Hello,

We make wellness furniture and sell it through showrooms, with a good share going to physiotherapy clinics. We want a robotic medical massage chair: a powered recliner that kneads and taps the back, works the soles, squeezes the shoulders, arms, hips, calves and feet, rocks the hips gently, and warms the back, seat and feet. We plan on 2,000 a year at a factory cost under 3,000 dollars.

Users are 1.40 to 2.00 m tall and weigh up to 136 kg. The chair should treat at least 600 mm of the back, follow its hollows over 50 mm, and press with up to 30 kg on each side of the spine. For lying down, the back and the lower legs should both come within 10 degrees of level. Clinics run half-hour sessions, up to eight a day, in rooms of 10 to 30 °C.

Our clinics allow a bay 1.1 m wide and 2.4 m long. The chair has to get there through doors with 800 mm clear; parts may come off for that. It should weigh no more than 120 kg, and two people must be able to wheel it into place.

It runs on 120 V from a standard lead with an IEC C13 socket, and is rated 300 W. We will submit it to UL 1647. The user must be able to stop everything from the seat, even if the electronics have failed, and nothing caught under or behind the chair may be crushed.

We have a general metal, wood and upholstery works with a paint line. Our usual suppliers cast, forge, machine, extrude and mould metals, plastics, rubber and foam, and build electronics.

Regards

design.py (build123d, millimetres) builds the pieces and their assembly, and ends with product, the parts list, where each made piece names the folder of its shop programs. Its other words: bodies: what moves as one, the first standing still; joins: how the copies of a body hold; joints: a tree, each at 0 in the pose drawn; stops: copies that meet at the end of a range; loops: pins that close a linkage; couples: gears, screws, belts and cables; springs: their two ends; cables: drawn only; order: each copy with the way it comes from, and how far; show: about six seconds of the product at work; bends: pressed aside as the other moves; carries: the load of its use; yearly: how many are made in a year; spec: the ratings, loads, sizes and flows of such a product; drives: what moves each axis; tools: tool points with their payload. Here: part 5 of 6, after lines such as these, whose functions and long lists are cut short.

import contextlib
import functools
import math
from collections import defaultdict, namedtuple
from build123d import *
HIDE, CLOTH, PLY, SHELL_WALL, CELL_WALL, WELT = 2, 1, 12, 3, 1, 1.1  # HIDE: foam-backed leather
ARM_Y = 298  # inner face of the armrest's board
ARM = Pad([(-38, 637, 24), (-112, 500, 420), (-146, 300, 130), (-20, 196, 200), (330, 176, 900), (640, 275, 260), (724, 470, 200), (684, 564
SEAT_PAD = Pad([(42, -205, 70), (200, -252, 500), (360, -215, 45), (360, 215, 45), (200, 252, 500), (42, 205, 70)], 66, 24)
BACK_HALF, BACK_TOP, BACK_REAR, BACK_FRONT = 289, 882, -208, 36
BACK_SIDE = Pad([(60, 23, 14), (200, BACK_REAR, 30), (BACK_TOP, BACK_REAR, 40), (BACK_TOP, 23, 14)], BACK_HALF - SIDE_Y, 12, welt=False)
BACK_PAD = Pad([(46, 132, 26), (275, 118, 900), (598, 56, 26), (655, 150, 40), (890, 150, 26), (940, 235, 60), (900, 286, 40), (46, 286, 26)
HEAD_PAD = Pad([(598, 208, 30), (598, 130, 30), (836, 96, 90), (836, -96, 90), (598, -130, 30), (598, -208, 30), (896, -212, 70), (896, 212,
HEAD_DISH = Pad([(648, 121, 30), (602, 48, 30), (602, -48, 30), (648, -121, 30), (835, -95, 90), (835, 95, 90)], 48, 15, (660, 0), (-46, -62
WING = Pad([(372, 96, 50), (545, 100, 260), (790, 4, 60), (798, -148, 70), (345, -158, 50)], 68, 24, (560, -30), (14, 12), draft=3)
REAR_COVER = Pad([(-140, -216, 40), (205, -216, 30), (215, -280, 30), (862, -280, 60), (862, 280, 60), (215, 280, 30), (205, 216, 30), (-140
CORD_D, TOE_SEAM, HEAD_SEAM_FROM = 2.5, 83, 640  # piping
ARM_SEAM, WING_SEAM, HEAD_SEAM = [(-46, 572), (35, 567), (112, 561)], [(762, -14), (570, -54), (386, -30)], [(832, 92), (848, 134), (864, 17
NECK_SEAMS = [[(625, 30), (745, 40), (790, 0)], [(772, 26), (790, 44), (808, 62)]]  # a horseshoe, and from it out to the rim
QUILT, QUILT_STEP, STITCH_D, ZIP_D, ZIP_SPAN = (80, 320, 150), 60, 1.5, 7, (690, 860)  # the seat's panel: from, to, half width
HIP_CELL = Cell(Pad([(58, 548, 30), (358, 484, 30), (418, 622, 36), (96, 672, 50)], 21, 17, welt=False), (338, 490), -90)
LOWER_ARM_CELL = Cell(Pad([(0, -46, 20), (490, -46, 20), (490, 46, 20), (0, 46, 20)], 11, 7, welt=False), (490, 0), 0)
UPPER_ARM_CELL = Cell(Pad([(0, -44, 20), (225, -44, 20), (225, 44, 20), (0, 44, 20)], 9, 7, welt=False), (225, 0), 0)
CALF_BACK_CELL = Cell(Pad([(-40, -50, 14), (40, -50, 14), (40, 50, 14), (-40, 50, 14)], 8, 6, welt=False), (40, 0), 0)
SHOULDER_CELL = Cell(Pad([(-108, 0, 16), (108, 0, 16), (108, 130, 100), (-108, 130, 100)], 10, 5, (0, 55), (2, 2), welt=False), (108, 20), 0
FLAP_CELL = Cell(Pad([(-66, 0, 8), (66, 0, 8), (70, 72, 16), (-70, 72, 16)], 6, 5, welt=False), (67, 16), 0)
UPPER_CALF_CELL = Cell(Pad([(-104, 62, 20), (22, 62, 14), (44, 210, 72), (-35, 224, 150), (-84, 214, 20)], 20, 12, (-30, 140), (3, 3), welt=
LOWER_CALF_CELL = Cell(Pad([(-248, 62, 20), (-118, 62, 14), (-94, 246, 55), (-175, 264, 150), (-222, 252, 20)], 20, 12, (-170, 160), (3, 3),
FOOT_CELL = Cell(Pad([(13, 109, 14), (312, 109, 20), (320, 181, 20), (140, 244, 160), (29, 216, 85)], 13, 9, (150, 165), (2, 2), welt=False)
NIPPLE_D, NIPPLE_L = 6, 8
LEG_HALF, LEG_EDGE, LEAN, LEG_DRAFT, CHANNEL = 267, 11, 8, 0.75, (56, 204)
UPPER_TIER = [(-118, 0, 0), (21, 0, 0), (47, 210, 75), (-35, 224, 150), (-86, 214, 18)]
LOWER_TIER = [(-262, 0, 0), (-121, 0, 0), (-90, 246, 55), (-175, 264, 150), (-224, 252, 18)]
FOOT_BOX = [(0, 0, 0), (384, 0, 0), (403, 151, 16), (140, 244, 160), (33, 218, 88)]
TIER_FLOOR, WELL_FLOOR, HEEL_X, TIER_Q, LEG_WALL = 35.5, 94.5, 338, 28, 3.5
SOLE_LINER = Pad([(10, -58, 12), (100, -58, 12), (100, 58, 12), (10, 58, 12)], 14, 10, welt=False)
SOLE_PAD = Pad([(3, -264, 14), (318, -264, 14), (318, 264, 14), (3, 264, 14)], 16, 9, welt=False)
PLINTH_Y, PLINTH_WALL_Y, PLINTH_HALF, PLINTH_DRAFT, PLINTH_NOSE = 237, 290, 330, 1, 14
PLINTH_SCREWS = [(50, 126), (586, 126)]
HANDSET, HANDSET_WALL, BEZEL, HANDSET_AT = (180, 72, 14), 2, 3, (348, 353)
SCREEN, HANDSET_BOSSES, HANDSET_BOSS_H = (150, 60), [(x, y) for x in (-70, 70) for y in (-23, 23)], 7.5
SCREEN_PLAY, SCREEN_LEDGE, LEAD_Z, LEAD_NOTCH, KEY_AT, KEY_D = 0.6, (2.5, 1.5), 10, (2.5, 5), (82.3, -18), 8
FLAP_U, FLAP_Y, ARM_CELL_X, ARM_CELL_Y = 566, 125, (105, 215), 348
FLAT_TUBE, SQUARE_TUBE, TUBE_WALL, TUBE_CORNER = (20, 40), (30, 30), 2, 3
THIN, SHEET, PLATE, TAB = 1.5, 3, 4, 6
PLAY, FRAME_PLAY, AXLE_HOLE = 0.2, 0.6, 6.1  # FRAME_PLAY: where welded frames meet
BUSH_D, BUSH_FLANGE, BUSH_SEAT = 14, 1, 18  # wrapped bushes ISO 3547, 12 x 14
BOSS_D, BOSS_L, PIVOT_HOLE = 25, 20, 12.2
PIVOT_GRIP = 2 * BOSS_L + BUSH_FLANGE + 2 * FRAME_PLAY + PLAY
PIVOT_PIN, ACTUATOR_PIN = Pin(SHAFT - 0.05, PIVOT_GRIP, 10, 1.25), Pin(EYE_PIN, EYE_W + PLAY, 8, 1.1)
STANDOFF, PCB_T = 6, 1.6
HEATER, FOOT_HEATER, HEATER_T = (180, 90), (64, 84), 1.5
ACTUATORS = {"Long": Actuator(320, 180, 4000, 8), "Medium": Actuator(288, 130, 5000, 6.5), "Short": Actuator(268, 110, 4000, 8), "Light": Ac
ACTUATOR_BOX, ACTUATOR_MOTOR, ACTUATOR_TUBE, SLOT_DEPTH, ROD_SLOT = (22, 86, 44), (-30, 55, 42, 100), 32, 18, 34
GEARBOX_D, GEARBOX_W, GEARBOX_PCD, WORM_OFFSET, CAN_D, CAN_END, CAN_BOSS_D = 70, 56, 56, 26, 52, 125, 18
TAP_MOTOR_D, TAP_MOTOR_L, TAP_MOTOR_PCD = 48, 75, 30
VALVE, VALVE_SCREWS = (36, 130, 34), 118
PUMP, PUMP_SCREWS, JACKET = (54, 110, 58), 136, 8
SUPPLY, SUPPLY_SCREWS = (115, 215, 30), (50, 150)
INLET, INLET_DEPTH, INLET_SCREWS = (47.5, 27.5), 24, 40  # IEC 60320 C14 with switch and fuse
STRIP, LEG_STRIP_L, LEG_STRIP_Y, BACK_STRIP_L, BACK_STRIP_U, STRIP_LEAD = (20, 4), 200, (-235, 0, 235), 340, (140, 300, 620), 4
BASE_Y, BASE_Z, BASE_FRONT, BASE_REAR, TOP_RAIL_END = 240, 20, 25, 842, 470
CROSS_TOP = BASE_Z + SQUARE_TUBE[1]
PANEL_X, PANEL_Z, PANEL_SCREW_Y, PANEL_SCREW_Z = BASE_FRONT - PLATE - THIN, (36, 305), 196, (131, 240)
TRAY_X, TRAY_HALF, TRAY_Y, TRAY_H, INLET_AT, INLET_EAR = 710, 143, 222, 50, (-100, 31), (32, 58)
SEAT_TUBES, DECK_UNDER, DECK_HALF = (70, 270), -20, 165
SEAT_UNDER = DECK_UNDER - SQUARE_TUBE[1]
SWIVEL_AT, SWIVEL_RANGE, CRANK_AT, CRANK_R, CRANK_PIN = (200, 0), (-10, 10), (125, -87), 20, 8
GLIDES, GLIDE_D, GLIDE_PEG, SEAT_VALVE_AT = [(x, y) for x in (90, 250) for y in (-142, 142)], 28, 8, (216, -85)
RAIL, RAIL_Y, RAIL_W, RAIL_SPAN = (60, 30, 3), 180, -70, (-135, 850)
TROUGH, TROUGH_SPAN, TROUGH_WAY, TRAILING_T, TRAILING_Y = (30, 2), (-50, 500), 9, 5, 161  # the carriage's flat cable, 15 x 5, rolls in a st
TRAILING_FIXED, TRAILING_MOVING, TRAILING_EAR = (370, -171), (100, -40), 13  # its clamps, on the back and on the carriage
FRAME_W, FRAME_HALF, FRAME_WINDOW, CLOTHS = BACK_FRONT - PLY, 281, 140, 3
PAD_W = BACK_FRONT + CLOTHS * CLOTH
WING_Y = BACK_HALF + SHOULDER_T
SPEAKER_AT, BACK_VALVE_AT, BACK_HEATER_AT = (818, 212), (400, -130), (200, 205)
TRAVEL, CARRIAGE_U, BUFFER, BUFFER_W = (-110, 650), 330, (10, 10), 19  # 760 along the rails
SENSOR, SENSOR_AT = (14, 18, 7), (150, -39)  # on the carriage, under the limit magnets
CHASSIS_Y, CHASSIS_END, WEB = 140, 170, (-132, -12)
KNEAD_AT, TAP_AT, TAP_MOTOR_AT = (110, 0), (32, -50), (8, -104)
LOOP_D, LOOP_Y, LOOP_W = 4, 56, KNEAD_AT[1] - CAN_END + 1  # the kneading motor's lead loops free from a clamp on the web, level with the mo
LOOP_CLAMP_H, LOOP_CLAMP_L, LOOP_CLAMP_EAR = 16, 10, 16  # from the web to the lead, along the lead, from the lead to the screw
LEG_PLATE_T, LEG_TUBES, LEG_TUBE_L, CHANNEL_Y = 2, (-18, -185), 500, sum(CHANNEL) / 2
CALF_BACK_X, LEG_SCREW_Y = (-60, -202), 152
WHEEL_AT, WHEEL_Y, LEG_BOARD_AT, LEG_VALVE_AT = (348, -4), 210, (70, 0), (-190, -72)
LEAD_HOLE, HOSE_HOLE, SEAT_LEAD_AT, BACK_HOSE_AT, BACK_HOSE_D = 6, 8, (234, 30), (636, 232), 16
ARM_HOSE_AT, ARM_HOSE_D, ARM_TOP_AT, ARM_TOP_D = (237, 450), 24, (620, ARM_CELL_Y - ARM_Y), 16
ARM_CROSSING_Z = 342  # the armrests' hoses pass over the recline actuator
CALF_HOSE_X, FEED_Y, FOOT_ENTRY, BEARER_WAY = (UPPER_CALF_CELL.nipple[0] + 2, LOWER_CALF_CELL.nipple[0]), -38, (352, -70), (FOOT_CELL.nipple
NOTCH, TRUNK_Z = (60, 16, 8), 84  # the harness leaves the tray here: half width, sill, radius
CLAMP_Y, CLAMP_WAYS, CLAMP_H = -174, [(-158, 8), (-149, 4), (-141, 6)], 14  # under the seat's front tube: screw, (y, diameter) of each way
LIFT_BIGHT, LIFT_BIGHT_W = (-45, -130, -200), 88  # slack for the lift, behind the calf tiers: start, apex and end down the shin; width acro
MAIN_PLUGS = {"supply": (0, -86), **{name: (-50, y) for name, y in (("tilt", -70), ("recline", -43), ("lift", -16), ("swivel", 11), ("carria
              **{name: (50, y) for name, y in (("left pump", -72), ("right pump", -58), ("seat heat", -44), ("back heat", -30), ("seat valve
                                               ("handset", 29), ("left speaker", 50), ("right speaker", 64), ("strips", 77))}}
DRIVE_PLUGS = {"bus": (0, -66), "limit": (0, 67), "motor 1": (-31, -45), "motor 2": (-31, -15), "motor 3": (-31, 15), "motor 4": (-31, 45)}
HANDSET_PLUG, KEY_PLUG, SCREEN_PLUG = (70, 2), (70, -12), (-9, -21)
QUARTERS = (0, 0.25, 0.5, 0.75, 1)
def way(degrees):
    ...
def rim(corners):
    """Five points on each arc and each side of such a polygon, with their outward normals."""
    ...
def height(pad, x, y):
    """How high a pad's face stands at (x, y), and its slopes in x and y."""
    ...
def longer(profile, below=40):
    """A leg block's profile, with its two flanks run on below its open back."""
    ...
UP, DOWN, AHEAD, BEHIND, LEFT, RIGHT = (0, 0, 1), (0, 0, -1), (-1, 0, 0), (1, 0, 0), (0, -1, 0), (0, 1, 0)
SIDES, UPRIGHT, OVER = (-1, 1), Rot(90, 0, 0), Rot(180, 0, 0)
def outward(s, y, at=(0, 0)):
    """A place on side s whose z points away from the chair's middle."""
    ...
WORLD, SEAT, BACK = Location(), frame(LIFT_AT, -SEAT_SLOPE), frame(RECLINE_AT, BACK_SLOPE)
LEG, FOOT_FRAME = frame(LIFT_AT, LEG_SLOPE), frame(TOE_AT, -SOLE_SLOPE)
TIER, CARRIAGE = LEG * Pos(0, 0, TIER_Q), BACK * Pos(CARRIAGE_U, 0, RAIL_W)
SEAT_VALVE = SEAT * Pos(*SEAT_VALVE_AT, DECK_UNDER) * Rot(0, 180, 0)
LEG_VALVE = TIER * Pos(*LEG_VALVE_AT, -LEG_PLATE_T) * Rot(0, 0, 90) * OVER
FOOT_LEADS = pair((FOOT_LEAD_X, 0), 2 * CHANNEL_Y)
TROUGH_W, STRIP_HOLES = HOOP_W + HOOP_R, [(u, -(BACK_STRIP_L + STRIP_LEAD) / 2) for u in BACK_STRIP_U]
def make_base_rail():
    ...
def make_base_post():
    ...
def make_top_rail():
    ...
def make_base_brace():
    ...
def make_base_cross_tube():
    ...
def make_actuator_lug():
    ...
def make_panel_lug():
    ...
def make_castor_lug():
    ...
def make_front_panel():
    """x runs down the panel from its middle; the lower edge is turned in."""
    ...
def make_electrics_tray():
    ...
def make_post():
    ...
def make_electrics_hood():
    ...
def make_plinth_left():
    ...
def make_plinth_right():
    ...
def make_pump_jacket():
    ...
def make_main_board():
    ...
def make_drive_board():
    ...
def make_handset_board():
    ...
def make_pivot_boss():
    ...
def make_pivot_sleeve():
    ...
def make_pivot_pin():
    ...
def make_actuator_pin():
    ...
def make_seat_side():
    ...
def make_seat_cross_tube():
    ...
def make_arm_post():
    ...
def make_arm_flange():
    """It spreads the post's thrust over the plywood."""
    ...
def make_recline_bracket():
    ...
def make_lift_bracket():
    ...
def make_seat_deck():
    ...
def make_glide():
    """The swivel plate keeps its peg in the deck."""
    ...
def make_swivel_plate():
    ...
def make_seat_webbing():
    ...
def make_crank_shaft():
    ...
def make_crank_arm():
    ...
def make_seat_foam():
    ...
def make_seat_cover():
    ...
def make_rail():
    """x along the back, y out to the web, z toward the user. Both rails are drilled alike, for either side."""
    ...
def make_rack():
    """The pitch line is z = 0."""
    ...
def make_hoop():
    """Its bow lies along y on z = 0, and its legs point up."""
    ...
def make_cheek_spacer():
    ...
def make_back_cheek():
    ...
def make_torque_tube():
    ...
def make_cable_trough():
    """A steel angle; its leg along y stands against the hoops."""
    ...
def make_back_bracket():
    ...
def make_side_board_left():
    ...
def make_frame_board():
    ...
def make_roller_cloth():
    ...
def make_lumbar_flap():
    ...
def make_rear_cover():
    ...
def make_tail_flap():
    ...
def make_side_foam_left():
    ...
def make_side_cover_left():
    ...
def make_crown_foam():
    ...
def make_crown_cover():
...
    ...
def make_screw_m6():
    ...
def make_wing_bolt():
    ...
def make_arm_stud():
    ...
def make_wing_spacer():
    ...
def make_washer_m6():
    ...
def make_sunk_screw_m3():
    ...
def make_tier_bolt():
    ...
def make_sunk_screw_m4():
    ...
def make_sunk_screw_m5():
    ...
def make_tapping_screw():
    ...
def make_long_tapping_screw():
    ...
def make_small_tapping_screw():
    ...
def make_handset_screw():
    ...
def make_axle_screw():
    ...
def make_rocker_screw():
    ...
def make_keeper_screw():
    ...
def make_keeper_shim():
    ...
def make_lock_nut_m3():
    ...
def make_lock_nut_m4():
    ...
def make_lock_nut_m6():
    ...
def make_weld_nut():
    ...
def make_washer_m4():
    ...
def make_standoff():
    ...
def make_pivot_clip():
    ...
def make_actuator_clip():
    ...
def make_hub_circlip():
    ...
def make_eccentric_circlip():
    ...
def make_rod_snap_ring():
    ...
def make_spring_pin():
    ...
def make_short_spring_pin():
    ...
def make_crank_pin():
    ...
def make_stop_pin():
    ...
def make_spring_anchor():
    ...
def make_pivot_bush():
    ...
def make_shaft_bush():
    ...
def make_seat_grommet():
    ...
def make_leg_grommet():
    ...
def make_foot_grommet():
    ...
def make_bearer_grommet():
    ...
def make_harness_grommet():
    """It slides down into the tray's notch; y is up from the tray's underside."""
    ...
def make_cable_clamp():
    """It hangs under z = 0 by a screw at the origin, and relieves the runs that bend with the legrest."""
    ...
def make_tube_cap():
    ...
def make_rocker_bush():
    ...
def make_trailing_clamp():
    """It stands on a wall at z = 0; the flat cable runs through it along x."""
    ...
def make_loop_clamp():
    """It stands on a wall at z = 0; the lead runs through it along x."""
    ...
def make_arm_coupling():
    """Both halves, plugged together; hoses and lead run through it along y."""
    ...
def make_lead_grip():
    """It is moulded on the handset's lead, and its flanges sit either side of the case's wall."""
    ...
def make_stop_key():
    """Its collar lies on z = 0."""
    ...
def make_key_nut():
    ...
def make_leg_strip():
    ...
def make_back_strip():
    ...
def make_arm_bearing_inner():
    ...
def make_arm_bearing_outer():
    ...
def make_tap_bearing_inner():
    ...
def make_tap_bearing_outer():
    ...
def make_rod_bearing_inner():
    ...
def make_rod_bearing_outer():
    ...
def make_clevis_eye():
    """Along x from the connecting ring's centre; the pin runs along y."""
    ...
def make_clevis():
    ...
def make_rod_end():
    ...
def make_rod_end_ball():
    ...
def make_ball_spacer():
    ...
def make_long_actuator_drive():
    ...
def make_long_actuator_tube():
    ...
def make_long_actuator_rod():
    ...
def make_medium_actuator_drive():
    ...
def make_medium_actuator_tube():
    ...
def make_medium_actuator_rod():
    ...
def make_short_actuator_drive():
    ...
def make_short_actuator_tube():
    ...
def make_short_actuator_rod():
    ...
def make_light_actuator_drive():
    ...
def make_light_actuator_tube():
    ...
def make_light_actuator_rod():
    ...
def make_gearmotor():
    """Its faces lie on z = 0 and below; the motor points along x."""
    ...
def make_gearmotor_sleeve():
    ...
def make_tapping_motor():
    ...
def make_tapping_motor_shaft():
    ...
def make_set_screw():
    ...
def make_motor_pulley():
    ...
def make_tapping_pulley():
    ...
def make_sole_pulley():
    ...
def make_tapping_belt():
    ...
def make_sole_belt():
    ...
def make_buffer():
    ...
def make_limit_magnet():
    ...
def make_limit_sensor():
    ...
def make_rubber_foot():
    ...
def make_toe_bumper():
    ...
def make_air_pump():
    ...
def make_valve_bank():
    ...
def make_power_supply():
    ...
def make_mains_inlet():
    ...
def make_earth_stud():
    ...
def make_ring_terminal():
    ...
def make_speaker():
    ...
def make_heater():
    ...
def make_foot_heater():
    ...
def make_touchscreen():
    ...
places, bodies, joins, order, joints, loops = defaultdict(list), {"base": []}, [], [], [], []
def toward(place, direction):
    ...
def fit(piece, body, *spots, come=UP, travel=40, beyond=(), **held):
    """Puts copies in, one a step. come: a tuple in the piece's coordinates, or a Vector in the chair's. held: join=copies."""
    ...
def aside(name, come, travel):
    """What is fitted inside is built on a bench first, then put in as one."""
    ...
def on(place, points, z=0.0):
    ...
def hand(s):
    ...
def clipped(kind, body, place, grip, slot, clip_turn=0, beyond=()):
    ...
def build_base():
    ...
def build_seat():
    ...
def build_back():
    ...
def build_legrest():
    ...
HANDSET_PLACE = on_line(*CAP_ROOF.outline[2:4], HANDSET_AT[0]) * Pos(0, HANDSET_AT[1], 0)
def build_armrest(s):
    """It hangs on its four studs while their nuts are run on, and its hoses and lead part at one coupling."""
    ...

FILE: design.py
def build_covers():
    middle = sum(PANEL_Z) / 2
    fit("Front panel", "base", Plane((PANEL_X, 0, middle), x_dir=DOWN, z_dir=BEHIND).location, come=DOWN)
    fit("Short screw M4", "base", *[Pos(PANEL_X, s * PANEL_SCREW_Y, z) * Rot(0, -90, 0) for z in PANEL_SCREW_Z for s in SIDES], travel=16)
    for s in SIDES:
        fit(f"Plinth {hand(s)}", "base", outward(s, PLINTH_Y), travel=100)
        fit("Tapping screw", "base", *[outward(s, BASE_Y + FLAT_TUBE[0] + SHELL_WALL, p) for p in PLINTH_SCREWS], travel=45)


def build_cushion():
    centre = SEAT * Pos(*SWIVEL_AT, DECK_UNDER + SHEET + BUSH_FLANGE + FRAME_PLAY)
    with aside("swivel plate", toward(SEAT, UP), 60):
        swivel = fit("Swivel plate", "swivel", SEAT)
        fit("Pivot sleeve", "swivel", centre, come=DOWN, weld=swivel)
        fit("Seat grommet", "swivel", SEAT * Pos(*SEAT_LEAD_AT), travel=12)
        fit("Seat webbing", "swivel", SEAT * Pos(0, 0, SHEET), glue=swivel)
    clipped("Pivot", "swivel", centre * Pos(0, 0, BOSS_L + PLAY / 2), PIVOT_GRIP, PIVOT_PIN.clip - 0.025, 90)
    with aside("seat cushion", toward(SEAT, UP), 20):
        foam = fit("Seat foam", "swivel", SEAT, glue=swivel)
        fit("Heater", "swivel", SEAT * Pos(*SWIVEL_AT, SEAT_PAD.depth - HIDE - HEATER_T), glue=foam)
        fit("Seat cover", "swivel", SEAT, travel=70, glue=foam)


def build_handset(roof):
    with aside("handset", toward(HANDSET_PLACE, BEHIND), 80):
        case = fit("Handset case", "seat", HANDSET_PLACE, rests=roof)
        fit("Handset board", "seat", HANDSET_PLACE * Pos(0, 0, HANDSET_BOSS_H))
        fit("Handset screw", "seat", *on(HANDSET_PLACE, HANDSET_BOSSES, HANDSET_BOSS_H + PCB_T), travel=10)
        fit("Lead grip", "seat", HANDSET_PLACE, travel=16, press=case)
        top = HANDSET_PLACE * Pos(0, 0, HANDSET[2])
        with aside("bezel", toward(top, UP), 20):
            bezel = fit("Handset bezel", "seat", top, weld=case)  # ultrasonic
            fit("Stop key", "seat", top * Pos(*KEY_AT, BEZEL), travel=14)
            fit("Key nut", "seat", top * Pos(*KEY_AT) * OVER, travel=12)
        fit("Touchscreen", "seat", top, glue=bezel)


drive, cases, couples, springs, stops = {}, {}, [], [], []
build_base()
build_seat()
build_back()
build_legrest()
build_covers()
roofs = [build_armrest(s) for s in SIDES]
build_cushion()
build_handset(roofs[1])


# ================================================================ leads, hoses and piping
cables, SHEATH, GREY, HOSE, SLEEVED, PIPING, DARK_PIPING = [], "black rubber", "#b8bcc0 rubber", "#30303a rubber", "#d9bba6 rubber", "#c7a791 leather", "#1c1c22 leather"
LANES = ["foot", "seat valves", "carriage", "left speaker", "back valves", "swivel", "front air", "back air", "seat heat", "back heat", "right speaker", "handset", "strips", "recline", "lift"]


def via(body, place, *points):
    return [(body, (place * Pos(*point)).position) for point in points]


def station(body, at, along):
    return [body, [round(v, 2) for v in at], [round(v, 3) for v in along.normalized()]]


def cable(d, finish, *routes):
    """A run along the corners of routes, which are rounded to four diameters where the sides give room."""
    # Ties hold it to the frame at its corners; they aren't drawn
    corners = [corner for route in routes for corner in route]
    sides = [b - a for (_, a), (_, b) in zip(corners, corners[1:])]
    through = [(*corners[0], sides[0])]
    for k, ((body, corner), before, after) in enumerate(zip(corners[1:], sides, sides[1:])):
        room = min(before.length * (0.48 if k else 0.9), after.length * (0.48 if k < len(sides) - 2 else 0.9))
        back = min(room, max(d, 4 * d * math.tan(math.radians(before.get_angle(after) / 2))))
        through += [(body, corner - before.normalized() * back, before), (body, corner + after.normalized() * back, after)]
    through.append((*corners[-1], sides[-1]))
    cables.append({"d": d, "finish": finish, "through": [station(*point) for point in through]})


def looped(d, finish, tied, moving):
    """A run that is tied as far as its clamp, and from there goes free round a half circle, then straight to its plug on a part that moves."""
    (body, start), (other, end), (_, socket) = tied[-1], *moving
    apex = (start + end) / 2 + (end - socket).normalized() * (end - start).length / 2
    cable(d, finish, tied)
    cables[-1]["through"] += [station(body, apex, end - start), station(other, end, socket - end), station(other, socket, socket - end)]


def plug(body, place, at, rise=28):
    return via(body, place, (*at, PCB_T), (*at, rise))


def port(body, bank, k, out=18):
    return via(body, bank, (17, 16 * k - 40, 10), (17 + out, 16 * k - 40, 10))


def inlet(body, bank, out=22):
    return via(body, bank, (-25 - out, 0, 10), (-25, 0, 10))


def coil(body, bank, y=8):
    return via(body, bank, (-6, y, VALVE[2] + 14), (-6, y, VALVE[2]))


def nipple(body, place, cell, out):
    # Hoses push onto barbs and branch at tees, which aren't drawn
    return via(body, place, *[tuple(Vector(*cell.nipple) + way(cell.heading) * (NIPPLE_L + far)) for far in (0, out)])


def to_actuator(name):
    return via(f"{name} case", cases[name], (40, 14, ACTUATOR_MOTOR[1]), (17, 14, ACTUATOR_MOTOR[1]))


def to_gearmotor(body, k, out=13):
    return via(body, places["Gearmotor"][k], *[(CAN_END + far, -WORM_OFFSET, -GEARBOX_W / 2) for far in (out, 0)])


def trunk(name, start=None):
    """From the motherboard or a pump, out of the tray and through a loop for the tilt, to a tie under the seat."""
    k = LANES.index(name) - (len(LANES) - 1) / 2
    y = 5.6 * k + math.copysign(2, k)
    start = start or plug("base", places["Main board"][0], MAIN_PLUGS[name], 70) + via("base", WORLD, (684, y, 129), (590, y, 129), (590, y, TRUNK_Z))
    return start + via("base", WORLD, (520, y, TRUNK_Z), (150, y, 70), (150, y, 190)) + via("seat", WORLD, (255, y - 14, 215)) + via("seat", SEAT, (262, y - 14, -84))


def wire_base():
    x, y, z = TRAY_X + TRAY_HALF - INLET_DEPTH, INLET_AT[0], CROSS_TOP + INLET_AT[1]
    terminal = lambda k: via("base", places["Power supply"][0], *[(10 * k - 40, SUPPLY[1] / 2 - 7, h) for h in (50, SUPPLY[2] - 12)])
    for k, finish in ((8, "brown plastic"), (7, "blue plastic")):
        cable(2.5, finish, via("base", WORLD, (x, y + 100 - 14 * k, z), (x - 13, y + 100 - 14 * k, z), (x - 13, y + 100 - 14 * k, z + 24.5)), terminal(k))
    earth = via("base", places["Ring terminal"][0], (28, 0, 1.2), (12, 0, 1.2))
    cable(2.5, "green plastic", via("base", WORLD, (x, y + 16, z), (x - 14, y + 16, z), (x - 14, y + 16, z - 20)), earth)
    cable(2.5, "green plastic", terminal(6)[::-1], via("base", WORLD, (x - 8, y + 32, z + 24.5), (x - 8, y + 30, z)), earth)
    main = places["Main board"][0]
    for k, finish, dx in ((0, "red plastic", -4), (2, "black plastic", 4)):
        cable(3.5, finish, terminal(k)[::-1], plug("base", main, (MAIN_PLUGS["supply"][0] + dx, MAIN_PLUGS["supply"][1]), 42)[::-1])
    for s, pump in zip(SIDES, places["Air pump"]):
        cable(4, SHEATH, plug("base", main, MAIN_PLUGS[f"{hand(s)} pump"], 50), via("base", WORLD, (700, s * 180, 108)), via("base", pump, (0, 88, 30), (0, PUMP[1] / 2, 30)))
    cable(5, SHEATH, plug("base", main, MAIN_PLUGS["tilt"], 70), via("base", WORLD, (680, -50, 129), (590, -50, 129), (590, -50, TRUNK_Z), (150, -50, 64), (135, -10, 125)), to_actuator("tilt"))
    return [via("base", pump, (-14, -PUMP[1] / 2 - 12, 36), (-14, -PUMP[1] / 2 - 32, 36)) for pump in places["Air pump"]]


def wire_seat(air):
    cable(5, SHEATH, trunk("lift"), via("seat", SEAT, (225, 40, -84), (225, 90, -88)), to_actuator("lift"))
    cable(5, SHEATH, trunk("recline"), via("seat", SEAT, (218, 36, -72), (218, 172, -60), (150, 178, -58)), to_actuator("recline"))
    cable(5, SHEATH, trunk("swivel"), via("seat", SEAT, (215, 30, -84), (200, 70, -50)), to_gearmotor("seat", 0))
    cable(4, SHEATH, trunk("seat valves"), via("seat", SEAT, (244, -77, -76)), coil("seat", SEAT_VALVE))
    x, y = SEAT_LEAD_AT
    cable(3, SHEATH, trunk("seat heat"), via("seat", SEAT, (226, 30, -78), (226, 86, -64), (291, 86, -64), (291, 86, -9)), via("swivel", SEAT, (x, y, -9), (x, y, SEAT_PAD.depth - HIDE - HEATER_T)))
    cable(8, HOSE, trunk("front air", air), via("seat", SEAT, (250, SEAT_VALVE_AT[1], -84)), inlet("seat", SEAT_VALVE, 9))
    into_arm = lambda s, x: via("seat", WORLD, (x, s * 170, ARM_CROSSING_Z), (x, s * 274, 334), (x, s * 274, ARM_HOSE_AT[1] - 4), (x, s * 345, ARM_HOSE_AT[1] - 4))
    top = lambda s, dx, dy: via("seat", WORLD, *[(ARM_TOP_AT[0] + dx, s * (ARM_CELL_Y + dy), z) for z in (500, 582)])
    for n, s in enumerate(SIDES):
        under = lambda k: port("seat", SEAT_VALVE, 3 * (1 - n) + k, 12) + via("seat", SEAT_VALVE, (29, 16 * (3 * (1 - n) + k) - 40, 44 + 7 * k)) + via("seat", SEAT, (187, s * 156, -64 - 7 * k))
        x = ARM_HOSE_AT[0]
        cable(6, HOSE, under(0), into_arm(s, x - 7), top(s, -3.5, 0)[:1], via("seat", WORLD, (ARM_TOP_AT[0] - 3.5, s * ARM_CELL_Y, 560)), nipple("seat", places["Lower arm cell"][n], LOWER_ARM_CELL, 16)[::-1])
        cable(6, HOSE, under(1), into_arm(s, x), top(s, 3, 3), via("seat", WORLD, (596, s * 390, 610), (505, s * 390, 710)), nipple("seat", places["Upper arm cell"][n], UPPER_ARM_CELL, 30)[::-1])
        cable(6, HOSE, under(2), into_arm(s, x + 14)[:2], via("seat", WORLD, (x + 14, s * 274, 410)), nipple("seat", places["Hip cell"][n], HIP_CELL, 30)[::-1])
    spare = via("seat", WORLD, (330, 370, 440), (560, 370, 330), (200, 370, 300), (200, 345, 250), (600, 345, 330))  # it pays out when the handset is taken up
    cable(4, GREY, trunk("handset"), via("seat", SEAT, (226, 34, -80), (226, 100, -80)), into_arm(1, ARM_HOSE_AT[0] + 7), spare, top(1, 3, -3), via("seat", WORLD, (612, 366, 650), (545, 360, 690), (492, 353, 786)),
          via("seat", HANDSET_PLACE, (118, 0, LEAD_Z), (80, 0, LEAD_Z), (HANDSET_PLUG[0] + 3, HANDSET_PLUG[1], LEAD_Z)))
    for s, finish in zip(SIDES, ("red plastic", "black plastic")):
        x, y, pin = KEY_AT[0] - 1.5 * s, KEY_AT[1], KEY_PLUG[1] - 0.5 * s
        cable(1, finish, via("seat", HANDSET_PLACE, (x, y, HANDSET[2] + BEZEL - 10), (x, y, 3.5), (x, pin, 3.5), (x, pin, LEAD_Z), (KEY_PLUG[0] + 3, pin, LEAD_Z)))
    (x, y), under = SCREEN_PLUG, HANDSET[2] - 1
    cable(0.5, "orange plastic", via("seat", HANDSET_PLACE, (x, y + 9, HANDSET[2]), (x, y + 9, under), (x, y - 5.5, under), (x, y - 5.5, LEAD_Z), (x, y - 2.5, LEAD_Z)))  # the screen's flat tail


def wire_back(air):
    def up(s, k):
        """Outboard of the rollers and past the recline axis, between rail and cloth, into the room behind the side board."""
        side, y, z = s * (96 + 8 * k), s * (150 + 7 * k), -66 - 5 * k
        across = [(226, 36, z), (226, side, z)] if s > 0 else [(266, side, -84)]
        rise = via("seat", SEAT, *across, (293, side, -62), (293, side, -10), (345, y, -10), (392, y, -10))
        return rise + via("back", BACK, (40, y, -8), (150, y, -8), (200, s * (205 + 7 * k), -8 - 6 * k))

    u, y = BACK_HOSE_AT
    for n, s in enumerate(SIDES):
        bank, top = places["Valve bank"][1 + n], PAD_W + BACK_PAD.depth
        cable(3, SHEATH, trunk("back heat"), up(s, 0), via("back", BACK, (BACK_HEATER_AT[0], s * BACK_HEATER_AT[1], top - HIDE - HEATER_T)))
        cable(3, SHEATH, trunk(f"{hand(s)} speaker"), up(s, 1), via("back", BACK, *[(SPEAKER_AT[0], s * SPEAKER_AT[1], FRAME_W - w) for w in (42, 22)]))
        cable(4, SHEATH, trunk("back valves"), up(s, 2), via("back", BACK, (340, s * 214, -24)), coil("back", bank))
        cable(8, HOSE, trunk("back air", air), up(s, 3), via("back", BACK, (315, s * 232, -30), (315, s * 250, -184)), inlet("back", bank, 29))
        for k, (cell, stack) in enumerate(((SHOULDER_CELL, ("Shoulder cell", "Cream shoulder cell")), (FLAP_CELL, ("Shoulder flap", "Cream shoulder flap")))):
            hole = via("back", BACK, *[(u + 3.5 - 7 * k, s * y, w) for w in (-70 + 8 * k, top - 12, top + 18)])
            cable(6, SLEEVED, port("back", bank, 2 + k, 43 + 8 * k), hole, nipple("back", places[stack[0]][n], cell, 14)[::-1])
            for place in places[stack[1]][(k + 1) * n:(k + 1) * (n + 1)]:
                cable(6, SLEEVED, hole[1:], nipple("back", place, cell, 16)[::-1])
    board = places["Drive board"][0]
    (fixed, low), (moving, high), y = TRAILING_FIXED, TRAILING_MOVING, TRAILING_Y
    cable(TRAILING_T, SHEATH, trunk("carriage"), up(1, 4), via("back", BACK, (300, 236, -40), (330, 205, -138), (440, 195, -138), (440, y, -138), (440, y, low), (fixed, y, low)))
    # Between its clamps the flat cable is free, and rolls in the trough at half the carriage's speed; it is drawn as it lies here
    bow = (high + RAIL_W - low) / 2
    turn = (fixed + CARRIAGE_U + moving - (TRAVEL[1] + moving - fixed) - bow) / 2
    rolling = [(turn - bow * way(a).Y, y, low + bow - bow * way(a).X) for a in (0, 45, 90, 135, 180)]
    cable(TRAILING_T, SHEATH, via("back", BACK, (fixed, y, low), *rolling), via("carriage", CARRIAGE, (moving, y, high), (CHASSIS_END + 34, y, high), (CHASSIS_END + 34, 66, high - 10)), plug("carriage", board, DRIVE_PLUGS["bus"])[::-1])
    for u, y in STRIP_HOLES:
        inside = via("back", BACK, (215, 226, -190), (215, 186, -244), (u, 186, -244), (u, -y, -244), (u, -y, BACK_REAR - REAR_COVER.depth - 2))
        cable(2.5, SHEATH, trunk("strips"), up(1, 5), inside)
    below = lambda k: plug("carriage", board, at := DRIVE_PLUGS[f"motor {k}"]) + via("carriage", board, (-66, at[1], 28), (-66, at[1], -25))
    cable(4, SHEATH, below(1), via("carriage", CARRIAGE, (90, 112, -138)), to_gearmotor("carriage", 1))
    cable(4, SHEATH, below(4), via("carriage", CARRIAGE, (0, -100, -138), (-34, -112, -138)), to_gearmotor("carriage", 2))
    # The kneading motor swings close over the torque tube, so its lead leaves sideways, by an angled plug that isn't drawn
    clamp = via("carriage", places["Loop clamp"][0], *[(x, 0, LOOP_CLAMP_H) for x in (LOOP_CLAMP_L, -LOOP_CLAMP_L / 2)])
    outlet = via("unit", CARRIAGE, *[(KNEAD_AT[0] - WORM_OFFSET, y, LOOP_W) for y in (LOOP_Y + LOOP_CLAMP_L / 2, CAN_BOSS_D / 2)])
    looped(LOOP_D, SHEATH, below(2) + clamp, outlet)
    cable(4, SHEATH, below(3), via("carriage", CARRIAGE, (150, -64, -138)), via("unit", places["Tapping motor"][0], (14, 30, -TAP_MOTOR_L - 17), (0, 0, -TAP_MOTOR_L - 17), (0, 0, -TAP_MOTOR_L)))
    cable(2.5, SHEATH, plug("carriage", board, DRIVE_PLUGS["limit"], 24), via("carriage", CARRIAGE, (CHASSIS_END + 30, -152, SENSOR_AT[1]), (SENSOR_AT[0] + SENSOR[0] / 2, -152, SENSOR_AT[1])))


def wire_legrest():
    def ahead(k):
        """Under the seat and through the clamp to the back of the legrest."""
        y, z = CLAMP_WAYS[k][0], SEAT_UNDER - CLAMP_H / 2
        return via("seat", SEAT, (250, y, -92), (165, y, -92), (110, y, z), (36, y, z)) + via("legrest", LEG, (LIFT_BIGHT[0], y, -18))

    def bight(k, q):
        """It lies flat behind the legrest, tied at its lower end only, and pays out as the legrest rises."""
        (_, apex, end), y = LIFT_BIGHT, CLAMP_WAYS[k][0]
        return via("legrest", LEG, (apex, y + LIFT_BIGHT_W, q), (end, y, q))

    def slack(k):
        """A double loop for the extension, round the heel and up into the foot box."""
        x, y = tuple(Vector(*FOOT_ENTRY) + way(90 * k) * 5.5)[:2]
        loop = via("legrest", LEG, (-150, -30 - 7 * k, -18), (-385 + 7 * k, -30 - 7 * k, -18), (-385 + 7 * k, -80, -18), (-275 + 7 * k, -80, -18), (-275 + 7 * k, -122 - 7 * k, -18))
        return loop + via("foot", FOOT_FRAME, (440, -122 - 7 * k, -22), (x, y, -22), (x, y, 16 + 7 * k))

    board = places["Drive board"][1]
    socket = lambda name: plug("foot", board, DRIVE_PLUGS[name])[::-1]
    elbow = via("legrest", LEG, (LIFT_BIGHT[0], FEED_Y, -18))  # the bus has its slack for the lift in this free corner
    cable(6, SHEATH, trunk("foot"), ahead(2), elbow, slack(2), socket("bus"))
    cable(5, SHEATH, to_actuator("extension")[::-1], slack(1), via("foot", FOOT_FRAME, (110, -62, 38)), socket("motor 1"))
    cable(4, SHEATH, coil("seat", SEAT_VALVE, 24)[::-1], via("seat", SEAT, (222, -150, -92)), ahead(1)[1:], bight(1, -11), via("legrest", LEG, (-238, -149, -25), (-238, -70, -25)), coil("legrest", LEG_VALVE))
    cable(8, HOSE, via("seat", SEAT, (250, SEAT_VALVE_AT[1], -78)), ahead(0), bight(0, -18), via("legrest", LEG, (-250, -160, -18), (-250, -111, -18), (LEG_VALVE_AT[0], -111, -18)), inlet("legrest", LEG_VALVE, 12))
    cable(4, SHEATH, socket("motor 2")[::-1], via("foot", FOOT_FRAME, (110, 30, 112), (198, 41, 114), (200, 41, 196)), to_gearmotor("foot", 4, 7))
    for strip, y in zip(places["Leg strip"], LEG_STRIP_Y):
        behind = via("legrest", LEG, *[(-267, -34, 22)] * (y == 0), (-268, y or -34, -18), (-280, y / 2 - 34, -24))
        cable(2.5, SHEATH, via("legrest", strip, (-LEG_STRIP_L / 2, 0, 2), (-LEG_STRIP_L / 2 - 5, 0, 2)), behind, slack(3)[1:], via("foot", FOOT_FRAME, (110, 40, 40)), socket("limit"))
    for k, (x, y) in enumerate(FOOT_LEADS):
        cable(3, SHEATH, via("foot", FOOT_FRAME, (x, y, WELL_FLOOR + SOLE_LINER.depth - HIDE - HEATER_T), (x, y, 46), (90, y * 0.6, 46)), socket(f"motor {3 + k}"))
    for n, (name, cell, x) in enumerate(zip(("Upper", "Lower"), (UPPER_CALF_CELL, LOWER_CALF_CELL), CALF_HOSE_X)):
        tee = via("legrest", TIER, (x, FEED_Y, 14))
        cable(6, HOSE, port("legrest", LEG_VALVE, 4 + n, 17), via("legrest", TIER, *[(x - 40, FEED_Y, -26)] * (1 - n), (x, FEED_Y, -26 + 14 * n)), tee)
        for place in places[f"{name} calf cell"]:
            cable(6, HOSE, nipple("legrest", place, cell, 40), tee)
        for s, place in zip(SIDES, places["Calf back cell"][2 * n:]):
            cable(6, HOSE, nipple("legrest", place, CALF_BACK_CELL, x - CALF_BACK_X[n] - CALF_BACK_CELL.nipple[0] - NIPPLE_L), via("legrest", TIER, (x, s * CHANNEL_Y, 14)), tee)
    tee = via("foot", FOOT_FRAME, (BEARER_WAY[0], -30, BEARER_WAY[1]))
    cable(6, HOSE, port("legrest", LEG_VALVE, 0, 22), slack(0)[1:], tee)
    for place in places["Foot cell"]:
        cable(6, HOSE, nipple("foot", place, FOOT_CELL, 85), tee)


def piping(body, place, points, d=CORD_D, finish=PIPING):
    """A cord sewn into a seam, through points (where, direction)."""
    cables.append({"d": d, "finish": finish, "through": [[body, [round(v, 2) for v in (place * Pos(at)).position], [round(v, 3) for v in toward(place, along)]] for at, along in points]})


def pad_seam(body, place, pad, seam, hand_sign, finish=PIPING):
    """Piping across a pad's face, bowed through the three points of seam."""
    a, b, c = (Vector(*p) for p in seam)
    points = []
    for f in QUARTERS:
        at, along = a * (1 - f) * (1 - 2 * f) + b * 4 * f * (1 - f) + c * f * (2 * f - 1), a * (4 * f - 3) + b * (4 - 8 * f) + c * (4 * f - 1)
        z, dx, dy = height(pad, at.X, at.Y)
        points.append((Vector(at.X, hand_sign * at.Y, z + CORD_D / 2), (along.X, hand_sign * along.Y, dx * along.X + dy * along.Y)))
    piping(body, place, points, finish=finish)


def edge_seam(body, place, pad, face, finish):
    """Piping round a pad, but for its first side. face: 0 for an air cell's middle seam; 1 or -1 for the rounded edge toward that z."""
    arcs, c, s = rim(pad.outline)[::2], *tuple(way(45 * abs(face)))[:2]
    points = []
    for p, out in [arcs[1][-1], *[point for arc in arcs[2:] for point in arc[::2]], arcs[0][0]]:
        p -= out * pad.edge * (1 - c)
        z = height(pad, p.X, p.Y)[0] - pad.edge * (1 - s) + s * CORD_D / 2
        points.append((p + out * c * CORD_D / 2 + Vector(0, 0, face * z), (-out.Y, out.X, 0)))
    piping(body, place, points, finish=finish)


def straight_seam(body, place, a, b, d=CORD_D, finish=PIPING):
    piping(body, place, [(Vector(p), tuple(Vector(b) - Vector(a))) for p in (a, b)], d, finish)

def pipe_cells():
    for body, piece, cell in (("legrest", "Upper calf cell", UPPER_CALF_CELL), ("legrest", "Lower calf cell", LOWER_CALF_CELL), ("foot", "Foot cell", FOOT_CELL)):
        for place, inward in zip(places[piece], (1, -1, -1, 1)):
            for face in (0, inward):
                edge_seam(body, place, cell.pad, face, DARK_PIPING)
    for s, place in zip(SIDES, places["Hip cell"]):
        edge_seam("seat", place, HIP_CELL.pad, s, DARK_PIPING)
    for piece, cell in (("shoulder cell", SHOULDER_CELL), ("shoulder flap", FLAP_CELL)):
        for place in places[piece.capitalize()] + places[f"Cream {piece}"]:
            edge_seam("back", place, cell.pad, 0, PIPING)


def quilt_seat():
    """Diamond stitching on the cushion's middle panel."""
    (start, end, half), z = QUILT, SEAT_PAD.depth + STITCH_D / 2
    for s in SIDES:
        straight_seam("swivel", SEAT, (start, s * half, z), (end, s * half, z), STITCH_D)
        for x in range(start - 2 * half + QUILT_STEP, end, QUILT_STEP):
            straight_seam("swivel", SEAT, *[(a, s * (a - x - half), z) for a in (max(x, start), min(x + 2 * half, end))], STITCH_D)


def pipe_seams():
    head = BACK * Pos(0, 0, PAD_W + BACK_PAD.depth)
    inset, lean = LEG_EDGE - (LEG_EDGE + CORD_D / 2) * way(45).X, math.tan(math.radians(LEG_DRAFT))
    for s in SIDES:
        pad_seam("seat", outward(s, ARM_Y), ARM, ARM_SEAM, -s)
        pad_seam("back", BACK * outward(s, WING_Y), WING, WING_SEAM, -s)
        pad_seam("back", head, HEAD_PAD, HEAD_SEAM, s)
        for seam in NECK_SEAMS:
            pad_seam("back", BACK * Pos(0, 0, PAD_W), HEAD_DISH, seam, s, DARK_PIPING)
        side = BACK_SIDE.outline
        straight_seam("back", BACK, *[(u, s * (BACK_HALF - inset), BACK_REAR + inset) for u in (side[1][0] + side[1][2], side[2][0] - side[2][2])])
        straight_seam("back", BACK, *[(u, s * (FRAME_HALF + ZIP_D / 2), BACK_FRONT - ZIP_D / 2) for u in ZIP_SPAN], ZIP_D, DARK_PIPING)  # the back pad's zip
        for body, place, profile in (("legrest", TIER, UPPER_TIER), ("legrest", TIER, LOWER_TIER), ("foot", FOOT_FRAME, FOOT_BOX)):
            arcs = [point for arc in rim(longer(profile))[4::2] for point in arc[::2]]
            run = [(Vector(profile[1][0], 0), arcs[0][1]), *arcs, (Vector(profile[0][0], 0), arcs[-1][1])]
            piping(body, place, [(Vector(p.X - out.X * inset, s * (LEG_HALF - inset - lean * p.Y), p.Y - out.Y * inset), (-out.Y, 0, out.X)) for p, out in run])
    x = FOOT_BOX[-1][0] * TOE_SEAM / FOOT_BOX[-1][1] - CORD_D / 2
    piping("foot", FOOT_FRAME, [(Vector(x, s * (LEG_HALF - LEG_EDGE), TOE_SEAM), RIGHT) for s in SIDES])
    x, y, z = SOLE_PAD.outline[1][0], LEG_HALF + 1, -PLATE / 2
    cable(SHEET, DARK_PIPING, via("foot", FOOT_FRAME, (x, -y, z), (-1, -y, z), (-1, y, z), (x, y, z)))
    top = [point for arc in rim(HEAD_PAD.outline)[12::2] for point in arc[::2]]
    run = [(Vector(HEAD_SEAM_FROM, -HEAD_PAD.outline[0][1]), top[0][1]), *top, (Vector(HEAD_SEAM_FROM, HEAD_PAD.outline[0][1]), top[-1][1])]
    piping("back", head, [(p + out * (CORD_D + 0.5) + Vector(0, 0, CORD_D), (-out.Y, out.X, 0)) for p, out in run], 2 * CORD_D, DARK_PIPING)


pipe_seams()
pipe_cells()
quilt_seat()
left_air, right_air = wire_base()
wire_seat(left_air)
wire_back(right_air)
wire_legrest()


def copies(piece, shape):
    return [place * shape for place in places[piece]]


if __name__ == "__main__":
    assembly = Compound(children=[
        *copies("Base rail", make_base_rail()),  # Base rail
        *copies("Base cross tube", make_base_cross_tube()),  # Base cross tube
        *copies("Base post", make_base_post()),  # Base post
        *copies("Base brace", make_base_brace()),  # Base brace
        *copies("Top rail", make_top_rail()),  # Top rail
        *copies("Actuator lug", make_actuator_lug()),  # Actuator lug
        *copies("Panel lug", make_panel_lug()),  # Panel lug
        *copies("Castor lug", make_castor_lug()),  # Castor lug
        *copies("Rubber foot", make_rubber_foot()),  # Rubber foot
        *copies("Tapping screw", make_tapping_screw()),  # Tapping screw
        *copies("Roller hub", make_roller_hub()),  # Roller hub
        *copies("Roller tyre", make_roller_tyre()),  # Roller tyre
        *copies("Axle screw", make_axle_screw()),  # Axle screw
        *copies("Lock nut M6", make_lock_nut_m6()),  # Lock nut M6
        *copies("Electrics tray", make_electrics_tray()),  # Electrics tray
        *copies("Post", make_post()),  # Post
        *copies("Harness grommet", make_harness_grommet()),  # Harness grommet
        *copies("Weld nut", make_weld_nut()),  # Weld nut
        *copies("Mains inlet", make_mains_inlet()),  # Mains inlet
        *copies("Sunk screw M3", make_sunk_screw_m3()),  # Sunk screw M3
        *copies("Earth stud", make_earth_stud()),  # Earth stud
        *copies("Ring terminal", make_ring_terminal()),  # Ring terminal
        *copies("Lock nut M4", make_lock_nut_m4()),  # Lock nut M4
        *copies("Power supply", make_power_supply()),  # Power supply
        *copies("Washer M4", make_washer_m4()),  # Washer M4
        *copies("Short screw M4", make_short_screw_m4()),  # Short screw M4
        *copies("Standoff", make_standoff()),  # Standoff
        *copies("Lock nut M3", make_lock_nut_m3()),  # Lock nut M3
        *copies("Main board", make_main_board()),  # Main board
        *copies("Screw M3", make_screw_m3()),  # Screw M3
        *copies("Air pump", make_air_pump()),  # Air pump
        *copies("Pump jacket", make_pump_jacket()),  # Pump jacket
        *copies("Electrics hood", make_electrics_hood()),  # Electrics hood
        *copies("Screw M4", make_screw_m4()),  # Screw M4
        *copies("Seat cross tube", make_seat_cross_tube()),  # Seat cross tube
        *copies("Seat deck", make_seat_deck()),  # Seat deck
        *copies("Recline bracket", make_recline_bracket()),  # Recline bracket
        *copies("Lift bracket", make_lift_bracket()),  # Lift bracket
        *copies("Pivot boss", make_pivot_boss()),  # Pivot boss
        *copies("Seat side", make_seat_side()),  # Seat side
        *copies("Arm post", make_arm_post()),  # Arm post
        *copies("Arm flange", make_arm_flange()),  # Arm flange
        *copies("Pivot bush", make_pivot_bush()),  # Pivot bush
        *copies("Glide", make_glide()),  # Glide
        *copies("Cable clamp", make_cable_clamp()),  # Cable clamp
        *copies("Valve bank", make_valve_bank()),  # Valve bank
        *copies("Long screw M4", make_long_screw_m4()),  # Long screw M4
        *copies("Gearmotor", make_gearmotor()),  # Gearmotor
        *copies("Gearmotor sleeve", make_gearmotor_sleeve()),  # Gearmotor sleeve
        *copies("Screw M5", make_screw_m5()),  # Screw M5
        *copies("Crank shaft", make_crank_shaft()),  # Crank shaft
        *copies("Crank arm", make_crank_arm()),  # Crank arm
        *copies("Crank pin", make_crank_pin()),  # Crank pin
        *copies("Spring pin", make_spring_pin()),  # Spring pin
        *copies("Pivot pin", make_pivot_pin()),  # Pivot pin
        *copies("Pivot clip", make_pivot_clip()),  # Pivot clip
        *copies("Long actuator drive", make_long_actuator_drive()),  # Long actuator drive
        *copies("Long actuator tube", make_long_actuator_tube()),  # Long actuator tube
        *copies("Long actuator rod", make_long_actuator_rod()),  # Long actuator rod
        *copies("Actuator pin", make_actuator_pin()),  # Actuator pin
        *copies("Actuator clip", make_actuator_clip()),  # Actuator clip
        *copies("Rail", make_rail()),  # Rail
        *copies("Hoop", make_hoop()),  # Hoop
        *copies("Cable trough", make_cable_trough()),  # Cable trough
        *copies("Cheek spacer", make_cheek_spacer()),  # Cheek spacer
        *copies("Back cheek", make_back_cheek()),  # Back cheek
        *copies("Torque tube", make_torque_tube()),  # Torque tube
        *copies("Pivot sleeve", make_pivot_sleeve()),  # Pivot sleeve
        *copies("Back bracket", make_back_bracket()),  # Back bracket
        *copies("Trailing clamp", make_trailing_clamp()),  # Trailing clamp
        *copies("Carriage chassis", make_carriage_chassis()),  # Carriage chassis
        *copies("Loop clamp", make_loop_clamp()),  # Loop clamp
        *copies("Depth bearer", make_depth_bearer()),  # Depth bearer
        *copies("Guide axle", make_guide_axle()),  # Guide axle
        *copies("Stop pin", make_stop_pin()),  # Stop pin
        *copies("Shaft bush", make_shaft_bush()),  # Shaft bush
        *copies("Depth shaft", make_depth_shaft()),  # Depth shaft
        *copies("Pinion", make_pinion()),  # Pinion
        *copies("Unit plate left", make_unit_plate_left()),  # Unit plate left
        *copies("Pivot tube", make_pivot_tube()),  # Pivot tube
        *copies("Stop arm", make_stop_arm()),  # Stop arm
        *copies("Sector", make_sector()),  # Sector
        *copies("Motor screw", make_motor_screw()),  # Motor screw
        *copies("Tapping housing", make_tapping_housing()),  # Tapping housing
        *copies("Unit plate right", make_unit_plate_right()),  # Unit plate right
        *copies("Tap bearing inner", make_tap_bearing_inner()),  # Tap bearing inner
        *copies("Tap bearing outer", make_tap_bearing_outer()),  # Tap bearing outer
        *copies("Tapping shaft", make_tapping_shaft()),  # Tapping shaft
        *copies("Tapping motor", make_tapping_motor()),  # Tapping motor
        *copies("Tapping motor shaft", make_tapping_motor_shaft()),  # Tapping motor shaft
        *copies("Motor pulley", make_motor_pulley()),  # Motor pulley
        *copies("Set screw", make_set_screw()),  # Set screw
        *copies("Tapping pulley", make_tapping_pulley()),  # Tapping pulley
        *copies("Tapping belt", make_tapping_belt()),  # Tapping belt
        *copies("Kneading shaft", make_kneading_shaft()),  # Kneading shaft
        *copies("Bearing ring", make_bearing_ring()),  # Bearing ring
        *copies("Arm bearing inner", make_arm_bearing_inner()),  # Arm bearing inner
        *copies("Arm bearing outer", make_arm_bearing_outer()),  # Arm bearing outer
        *copies("Massage arm", make_massage_arm()),  # Massage arm
        *copies("Skewed hub", make_skewed_hub()),  # Skewed hub
        *copies("Hub circlip", make_hub_circlip()),  # Hub circlip
        *copies("Rocker", make_rocker()),  # Rocker
        *copies("Rocker boss", make_rocker_boss()),  # Rocker boss
        *copies("Rocker bush", make_rocker_bush()),  # Rocker bush
        *copies("Spring anchor", make_spring_anchor()),  # Spring anchor
        *copies("Rocker screw", make_rocker_screw()),  # Rocker screw
        *copies("Rocker spring", make_rocker_spring()),  # Rocker spring
        *copies("Ball spacer", make_ball_spacer()),  # Ball spacer
        *copies("Connecting ring", make_connecting_ring()),  # Connecting ring
        *copies("Rod bearing inner", make_rod_bearing_inner()),  # Rod bearing inner
        *copies("Rod bearing outer", make_rod_bearing_outer()),  # Rod bearing outer
        *copies("Rod snap ring", make_rod_snap_ring()),  # Rod snap ring
        *copies("Eccentric", make_eccentric()),  # Eccentric
        *copies("Eccentric circlip", make_eccentric_circlip()),  # Eccentric circlip
        *copies("Clevis eye", make_clevis_eye()),  # Clevis eye
        *copies("Clevis", make_clevis()),  # Clevis
        *copies("Rod end", make_rod_end()),  # Rod end
        *copies("Rod end ball", make_rod_end_ball()),  # Rod end ball
        *copies("Tail screw", make_tail_screw()),  # Tail screw
        *copies("Travel shaft", make_travel_shaft()),  # Travel shaft
        *copies("Guide wheel", make_guide_wheel()),  # Guide wheel
        *copies("Keeper shim", make_keeper_shim()),  # Keeper shim
        *copies("Keeper roller", make_keeper_roller()),  # Keeper roller
        *copies("Keeper screw", make_keeper_screw()),  # Keeper screw
        *copies("Limit sensor", make_limit_sensor()),  # Limit sensor
        *copies("Drive board", make_drive_board()),  # Drive board
        *copies("Rack", make_rack()),  # Rack
        *copies("Small tapping screw", make_small_tapping_screw()),  # Small tapping screw
        *copies("Limit magnet", make_limit_magnet()),  # Limit magnet
        *copies("Buffer", make_buffer()),  # Buffer
        *copies("Side board left", make_side_board_left()),  # Side board left
        *copies("Sunk screw M5", make_sunk_screw_m5()),  # Sunk screw M5
        *copies("Side foam left", make_side_foam_left()),  # Side foam left
        *copies("Side cover left", make_side_cover_left()),  # Side cover left
        *copies("Side board right", make_side_board_right()),  # Side board right
        *copies("Side foam right", make_side_foam_right()),  # Side foam right
        *copies("Side cover right", make_side_cover_right()),  # Side cover right
        *copies("Crown foam", make_crown_foam()),  # Crown foam
        *copies("Crown cover", make_crown_cover()),  # Crown cover
        *copies("Frame board", make_frame_board()),  # Frame board
        *copies("Speaker", make_speaker()),  # Speaker
        *copies("Lumbar flap", make_lumbar_flap()),  # Lumbar flap
        *copies("Roller cloth", make_roller_cloth()),  # Roller cloth
        *copies("Heater", make_heater()),  # Heater
        *copies("Back foam left", make_back_foam_left()),  # Back foam left
        *copies("Back cover left", make_back_cover_left()),  # Back cover left
        *copies("Wing spacer", make_wing_spacer()),  # Wing spacer
        *copies("Shoulder plate", make_shoulder_plate()),  # Shoulder plate
        *copies("Wing board", make_wing_board()),  # Wing board
        *copies("Washer M6", make_washer_m6()),  # Washer M6
        *copies("Wing bolt", make_wing_bolt()),  # Wing bolt
        *copies("Wing foam left", make_wing_foam_left()),  # Wing foam left
        *copies("Wing cover left", make_wing_cover_left()),  # Wing cover left
        *copies("Shoulder foam", make_shoulder_foam()),  # Shoulder foam
        *copies("Shoulder cover", make_shoulder_cover()),  # Shoulder cover
        *copies("Back foam right", make_back_foam_right()),  # Back foam right
        *copies("Back cover right", make_back_cover_right()),  # Back cover right
        *copies("Wing foam right", make_wing_foam_right()),  # Wing foam right
        *copies("Wing cover right", make_wing_cover_right()),  # Wing cover right
        *copies("Neck foam", make_neck_foam()),  # Neck foam
        *copies("Neck cover", make_neck_cover()),  # Neck cover
        *copies("Head foam", make_head_foam()),  # Head foam
        *copies("Head cover", make_head_cover()),  # Head cover
        *copies("Shoulder cell", make_shoulder_cell()),  # Shoulder cell
        *copies("Cream shoulder cell", make_shoulder_cell()),  # Cream shoulder cell
        *copies("Shoulder flap", make_shoulder_flap()),  # Shoulder flap
        *copies("Cream shoulder flap", make_shoulder_flap()),  # Cream shoulder flap
        *copies("Rear cover", make_rear_cover()),  # Rear cover
        *copies("Back strip", make_back_strip()),  # Back strip
        *copies("Tail flap", make_tail_flap()),  # Tail flap
        *copies("Medium actuator drive", make_medium_actuator_drive()),  # Medium actuator drive
        *copies("Medium actuator tube", make_medium_actuator_tube()),  # Medium actuator tube
        *copies("Medium actuator rod", make_medium_actuator_rod()),  # Medium actuator rod
        *copies("Leg plate", make_leg_plate()),  # Leg plate
        *copies("Leg cross tube", make_leg_cross_tube()),  # Leg cross tube
        *copies("Tier stay", make_tier_stay()),  # Tier stay
        *copies("Guide tube", make_guide_tube()),  # Guide tube
        *copies("Leg lever", make_leg_lever()),  # Leg lever
        *copies("Leg hanger", make_leg_hanger()),  # Leg hanger
        *copies("Leg grommet", make_leg_grommet()),  # Leg grommet
        *copies("Tube cap", make_tube_cap()),  # Tube cap
        *copies("Upper tier shell", make_upper_tier_shell()),  # Upper tier shell
        *copies("Tier bolt", make_tier_bolt()),  # Tier bolt
        *copies("Upper tier cover", make_upper_tier_cover()),  # Upper tier cover
        *copies("Calf back cell", make_calf_back_cell()),  # Calf back cell
        *copies("Upper calf cell", make_upper_calf_cell()),  # Upper calf cell
        *copies("Lower tier shell", make_lower_tier_shell()),  # Lower tier shell
        *copies("Lower tier cover", make_lower_tier_cover()),  # Lower tier cover
        *copies("Lower calf cell", make_lower_calf_cell()),  # Lower calf cell
        *copies("Leg strip", make_leg_strip()),  # Leg strip
        *copies("Foot tray", make_foot_tray()),  # Foot tray
        *copies("Shaft bearer", make_shaft_bearer()),  # Shaft bearer
        *copies("Motor bearer", make_motor_bearer()),  # Motor bearer
        *copies("Wheel lug", make_wheel_lug()),  # Wheel lug
        *copies("Foot lug", make_foot_lug()),  # Foot lug
        *copies("Foot grommet", make_foot_grommet()),  # Foot grommet
        *copies("Bearer grommet", make_bearer_grommet()),  # Bearer grommet
        *copies("Slide tube", make_slide_tube()),  # Slide tube
        *copies("Heel keel", make_heel_keel()),  # Heel keel
        *copies("Slide bush", make_slide_bush()),  # Slide bush
        *copies("Slide plug", make_slide_plug()),  # Slide plug
        *copies("Short spring pin", make_short_spring_pin()),  # Short spring pin
        *copies("Sole pulley", make_sole_pulley()),  # Sole pulley
        *copies("Sole belt", make_sole_belt()),  # Sole belt
        *copies("Sole drum", make_sole_drum()),  # Sole drum
        *copies("Sole shaft", make_sole_shaft()),  # Sole shaft
        *copies("Foot shell", make_foot_shell()),  # Foot shell
        *copies("Sunk screw M4", make_sunk_screw_m4()),  # Sunk screw M4
        *copies("Foot cover", make_foot_cover()),  # Foot cover
        *copies("Drum cloth", make_drum_cloth()),  # Drum cloth
        *copies("Foot heater", make_foot_heater()),  # Foot heater
        *copies("Well foam", make_well_foam()),  # Well foam
        *copies("Well cover", make_well_cover()),  # Well cover
        *copies("Heel foam", make_heel_foam()),  # Heel foam
        *copies("Heel cover", make_heel_cover()),  # Heel cover
        *copies("Foot cell", make_foot_cell()),  # Foot cell
        *copies("Sole foam", make_sole_foam()),  # Sole foam
        *copies("Sole cover", make_sole_cover()),  # Sole cover
        *copies("Toe bumper", make_toe_bumper()),  # Toe bumper
        *copies("Light actuator drive", make_light_actuator_drive()),  # Light actuator drive
        *copies("Light actuator tube", make_light_actuator_tube()),  # Light actuator tube
        *copies("Light actuator rod", make_light_actuator_rod()),  # Light actuator rod
        *copies("Short actuator drive", make_short_actuator_drive()),  # Short actuator drive
        *copies("Short actuator tube", make_short_actuator_tube()),  # Short actuator tube
        *copies("Short actuator rod", make_short_actuator_rod()),  # Short actuator rod
        *copies("Front panel", make_front_panel()),  # Front panel
        *copies("Plinth left", make_plinth_left()),  # Plinth left
        *copies("Plinth right", make_plinth_right()),  # Plinth right
        *copies("Arm board", make_arm_board()),  # Arm board
        *copies("Arm plate", make_arm_plate()),  # Arm plate
        *copies("Cap stay", make_cap_stay()),  # Cap stay
        *copies("Long tapping screw", make_long_tapping_screw()),  # Long tapping screw
        *copies("Arm shell left", make_arm_shell_left()),  # Arm shell left
        *copies("Arm cover left", make_arm_cover_left()),  # Arm cover left
        *copies("Arm lining", make_arm_lining()),  # Arm lining
        *copies("Arm coupling", make_arm_coupling()),  # Arm coupling
        *copies("Inlay left", make_inlay_left()),  # Inlay left
        *copies("Badge", make_badge()),  # Badge
        *copies("Lower arm cell", make_lower_arm_cell()),  # Lower arm cell
        *copies("Cap bar", make_cap_bar()),  # Cap bar
        *copies("Roof plate", make_roof_plate()),  # Roof plate
        *copies("Cap board", make_cap_board()),  # Cap board
        *copies("Cheek foam left", make_cheek_foam_left()),  # Cheek foam left
        *copies("Cheek cover left", make_cheek_cover_left()),  # Cheek cover left
        *copies("Cap liner", make_cap_liner()),  # Cap liner
        *copies("Roof foam left", make_roof_foam_left()),  # Roof foam left
        *copies("Roof cover left", make_roof_cover_left()),  # Roof cover left
        *copies("Upper arm cell", make_upper_arm_cell()),  # Upper arm cell
        *copies("Screw M6", make_screw_m6()),  # Screw M6
        *copies("Hip cell", make_hip_cell()),  # Hip cell
        *copies("Arm stud", make_arm_stud()),  # Arm stud
        *copies("Arm shell right", make_arm_shell_right()),  # Arm shell right
        *copies("Arm cover right", make_arm_cover_right()),  # Arm cover right
        *copies("Inlay right", make_inlay_right()),  # Inlay right
        *copies("Cheek foam right", make_cheek_foam_right()),  # Cheek foam right
        *copies("Cheek cover right", make_cheek_cover_right()),  # Cheek cover right
        *copies("Roof foam right", make_roof_foam_right()),  # Roof foam right
        *copies("Roof cover right", make_roof_cover_right()),  # Roof cover right
        *copies("Handset pocket", make_handset_pocket()),  # Handset pocket
        *copies("Swivel plate", make_swivel_plate()),  # Swivel plate
        *copies("Seat grommet", make_seat_grommet()),  # Seat grommet
        *copies("Seat webbing", make_seat_webbing()),  # Seat webbing
        *copies("Seat foam", make_seat_foam()),  # Seat foam
        *copies("Seat cover", make_seat_cover()),  # Seat cover
        *copies("Handset case", make_handset_case()),  # Handset case

        *copies("Handset board", make_handset_board()),  # Handset board
        *copies("Handset screw", make_handset_screw()),  # Handset screw
        *copies("Lead grip", make_lead_grip()),  # Lead grip
        *copies("Handset bezel", make_handset_bezel()),  # Handset bezel
        *copies("Stop key", make_stop_key()),  # Stop key
        *copies("Key nut", make_key_nut()),  # Key nut
        *copies("Touchscreen", make_touchscreen()),  # Touchscreen
    ])

CREAM, BLACK, FRAME, ZINC, DARK = "#d9bba6 leather", "#23232b leather", "black paint", "zinc steel", "#26262c plastic"
STEEL, ACETAL = "mild steel S235", "acetal (POM)"


def made(material, finish, *names, **more):
    return {n: {"folder": n.lower().replace(" ", "_"), "material": material, "finish": finish, **more} for n in names}


def hands(*names):
    return [f"{n} {side}" for n in names for side in ("left", "right")]


def bought(name, material, finish, grams, threads=(), **more):
    return {"bought": name, "material": material, "finish": finish, "grams": grams, **({"threads": list(threads)} if threads else {}), **more}


def thread(d, start, end, male=False):
    return {"male": male, "d": d, "pitch": {3: 0.5, 4: 0.7, 5: 0.8, 6: 1, 8: 0.75}[d], "from": list(start), "to": list(end)}


def actuator_pieces(size):
    _, stroke, newtons, speed = ACTUATORS[size]
    amps, grams = (1.5, 650) if size == "Light" else (3.5, 1050)
    name = f"electric linear actuator 24 V {amps} A, {newtons} N, {speed} mm/s, stroke {stroke}, self-locking worm, end switches, Hall counter" + ", push only" * (size == "Short")
    return {f"{size} actuator drive": bought(name, "PA6-GF30 and steel", "black plastic", grams), f"{size} actuator tube": bought(name, "aluminium", "aluminium", stroke + 60),
            f"{size} actuator rod": bought(name, "steel", "chrome", 2 * stroke + 150)}
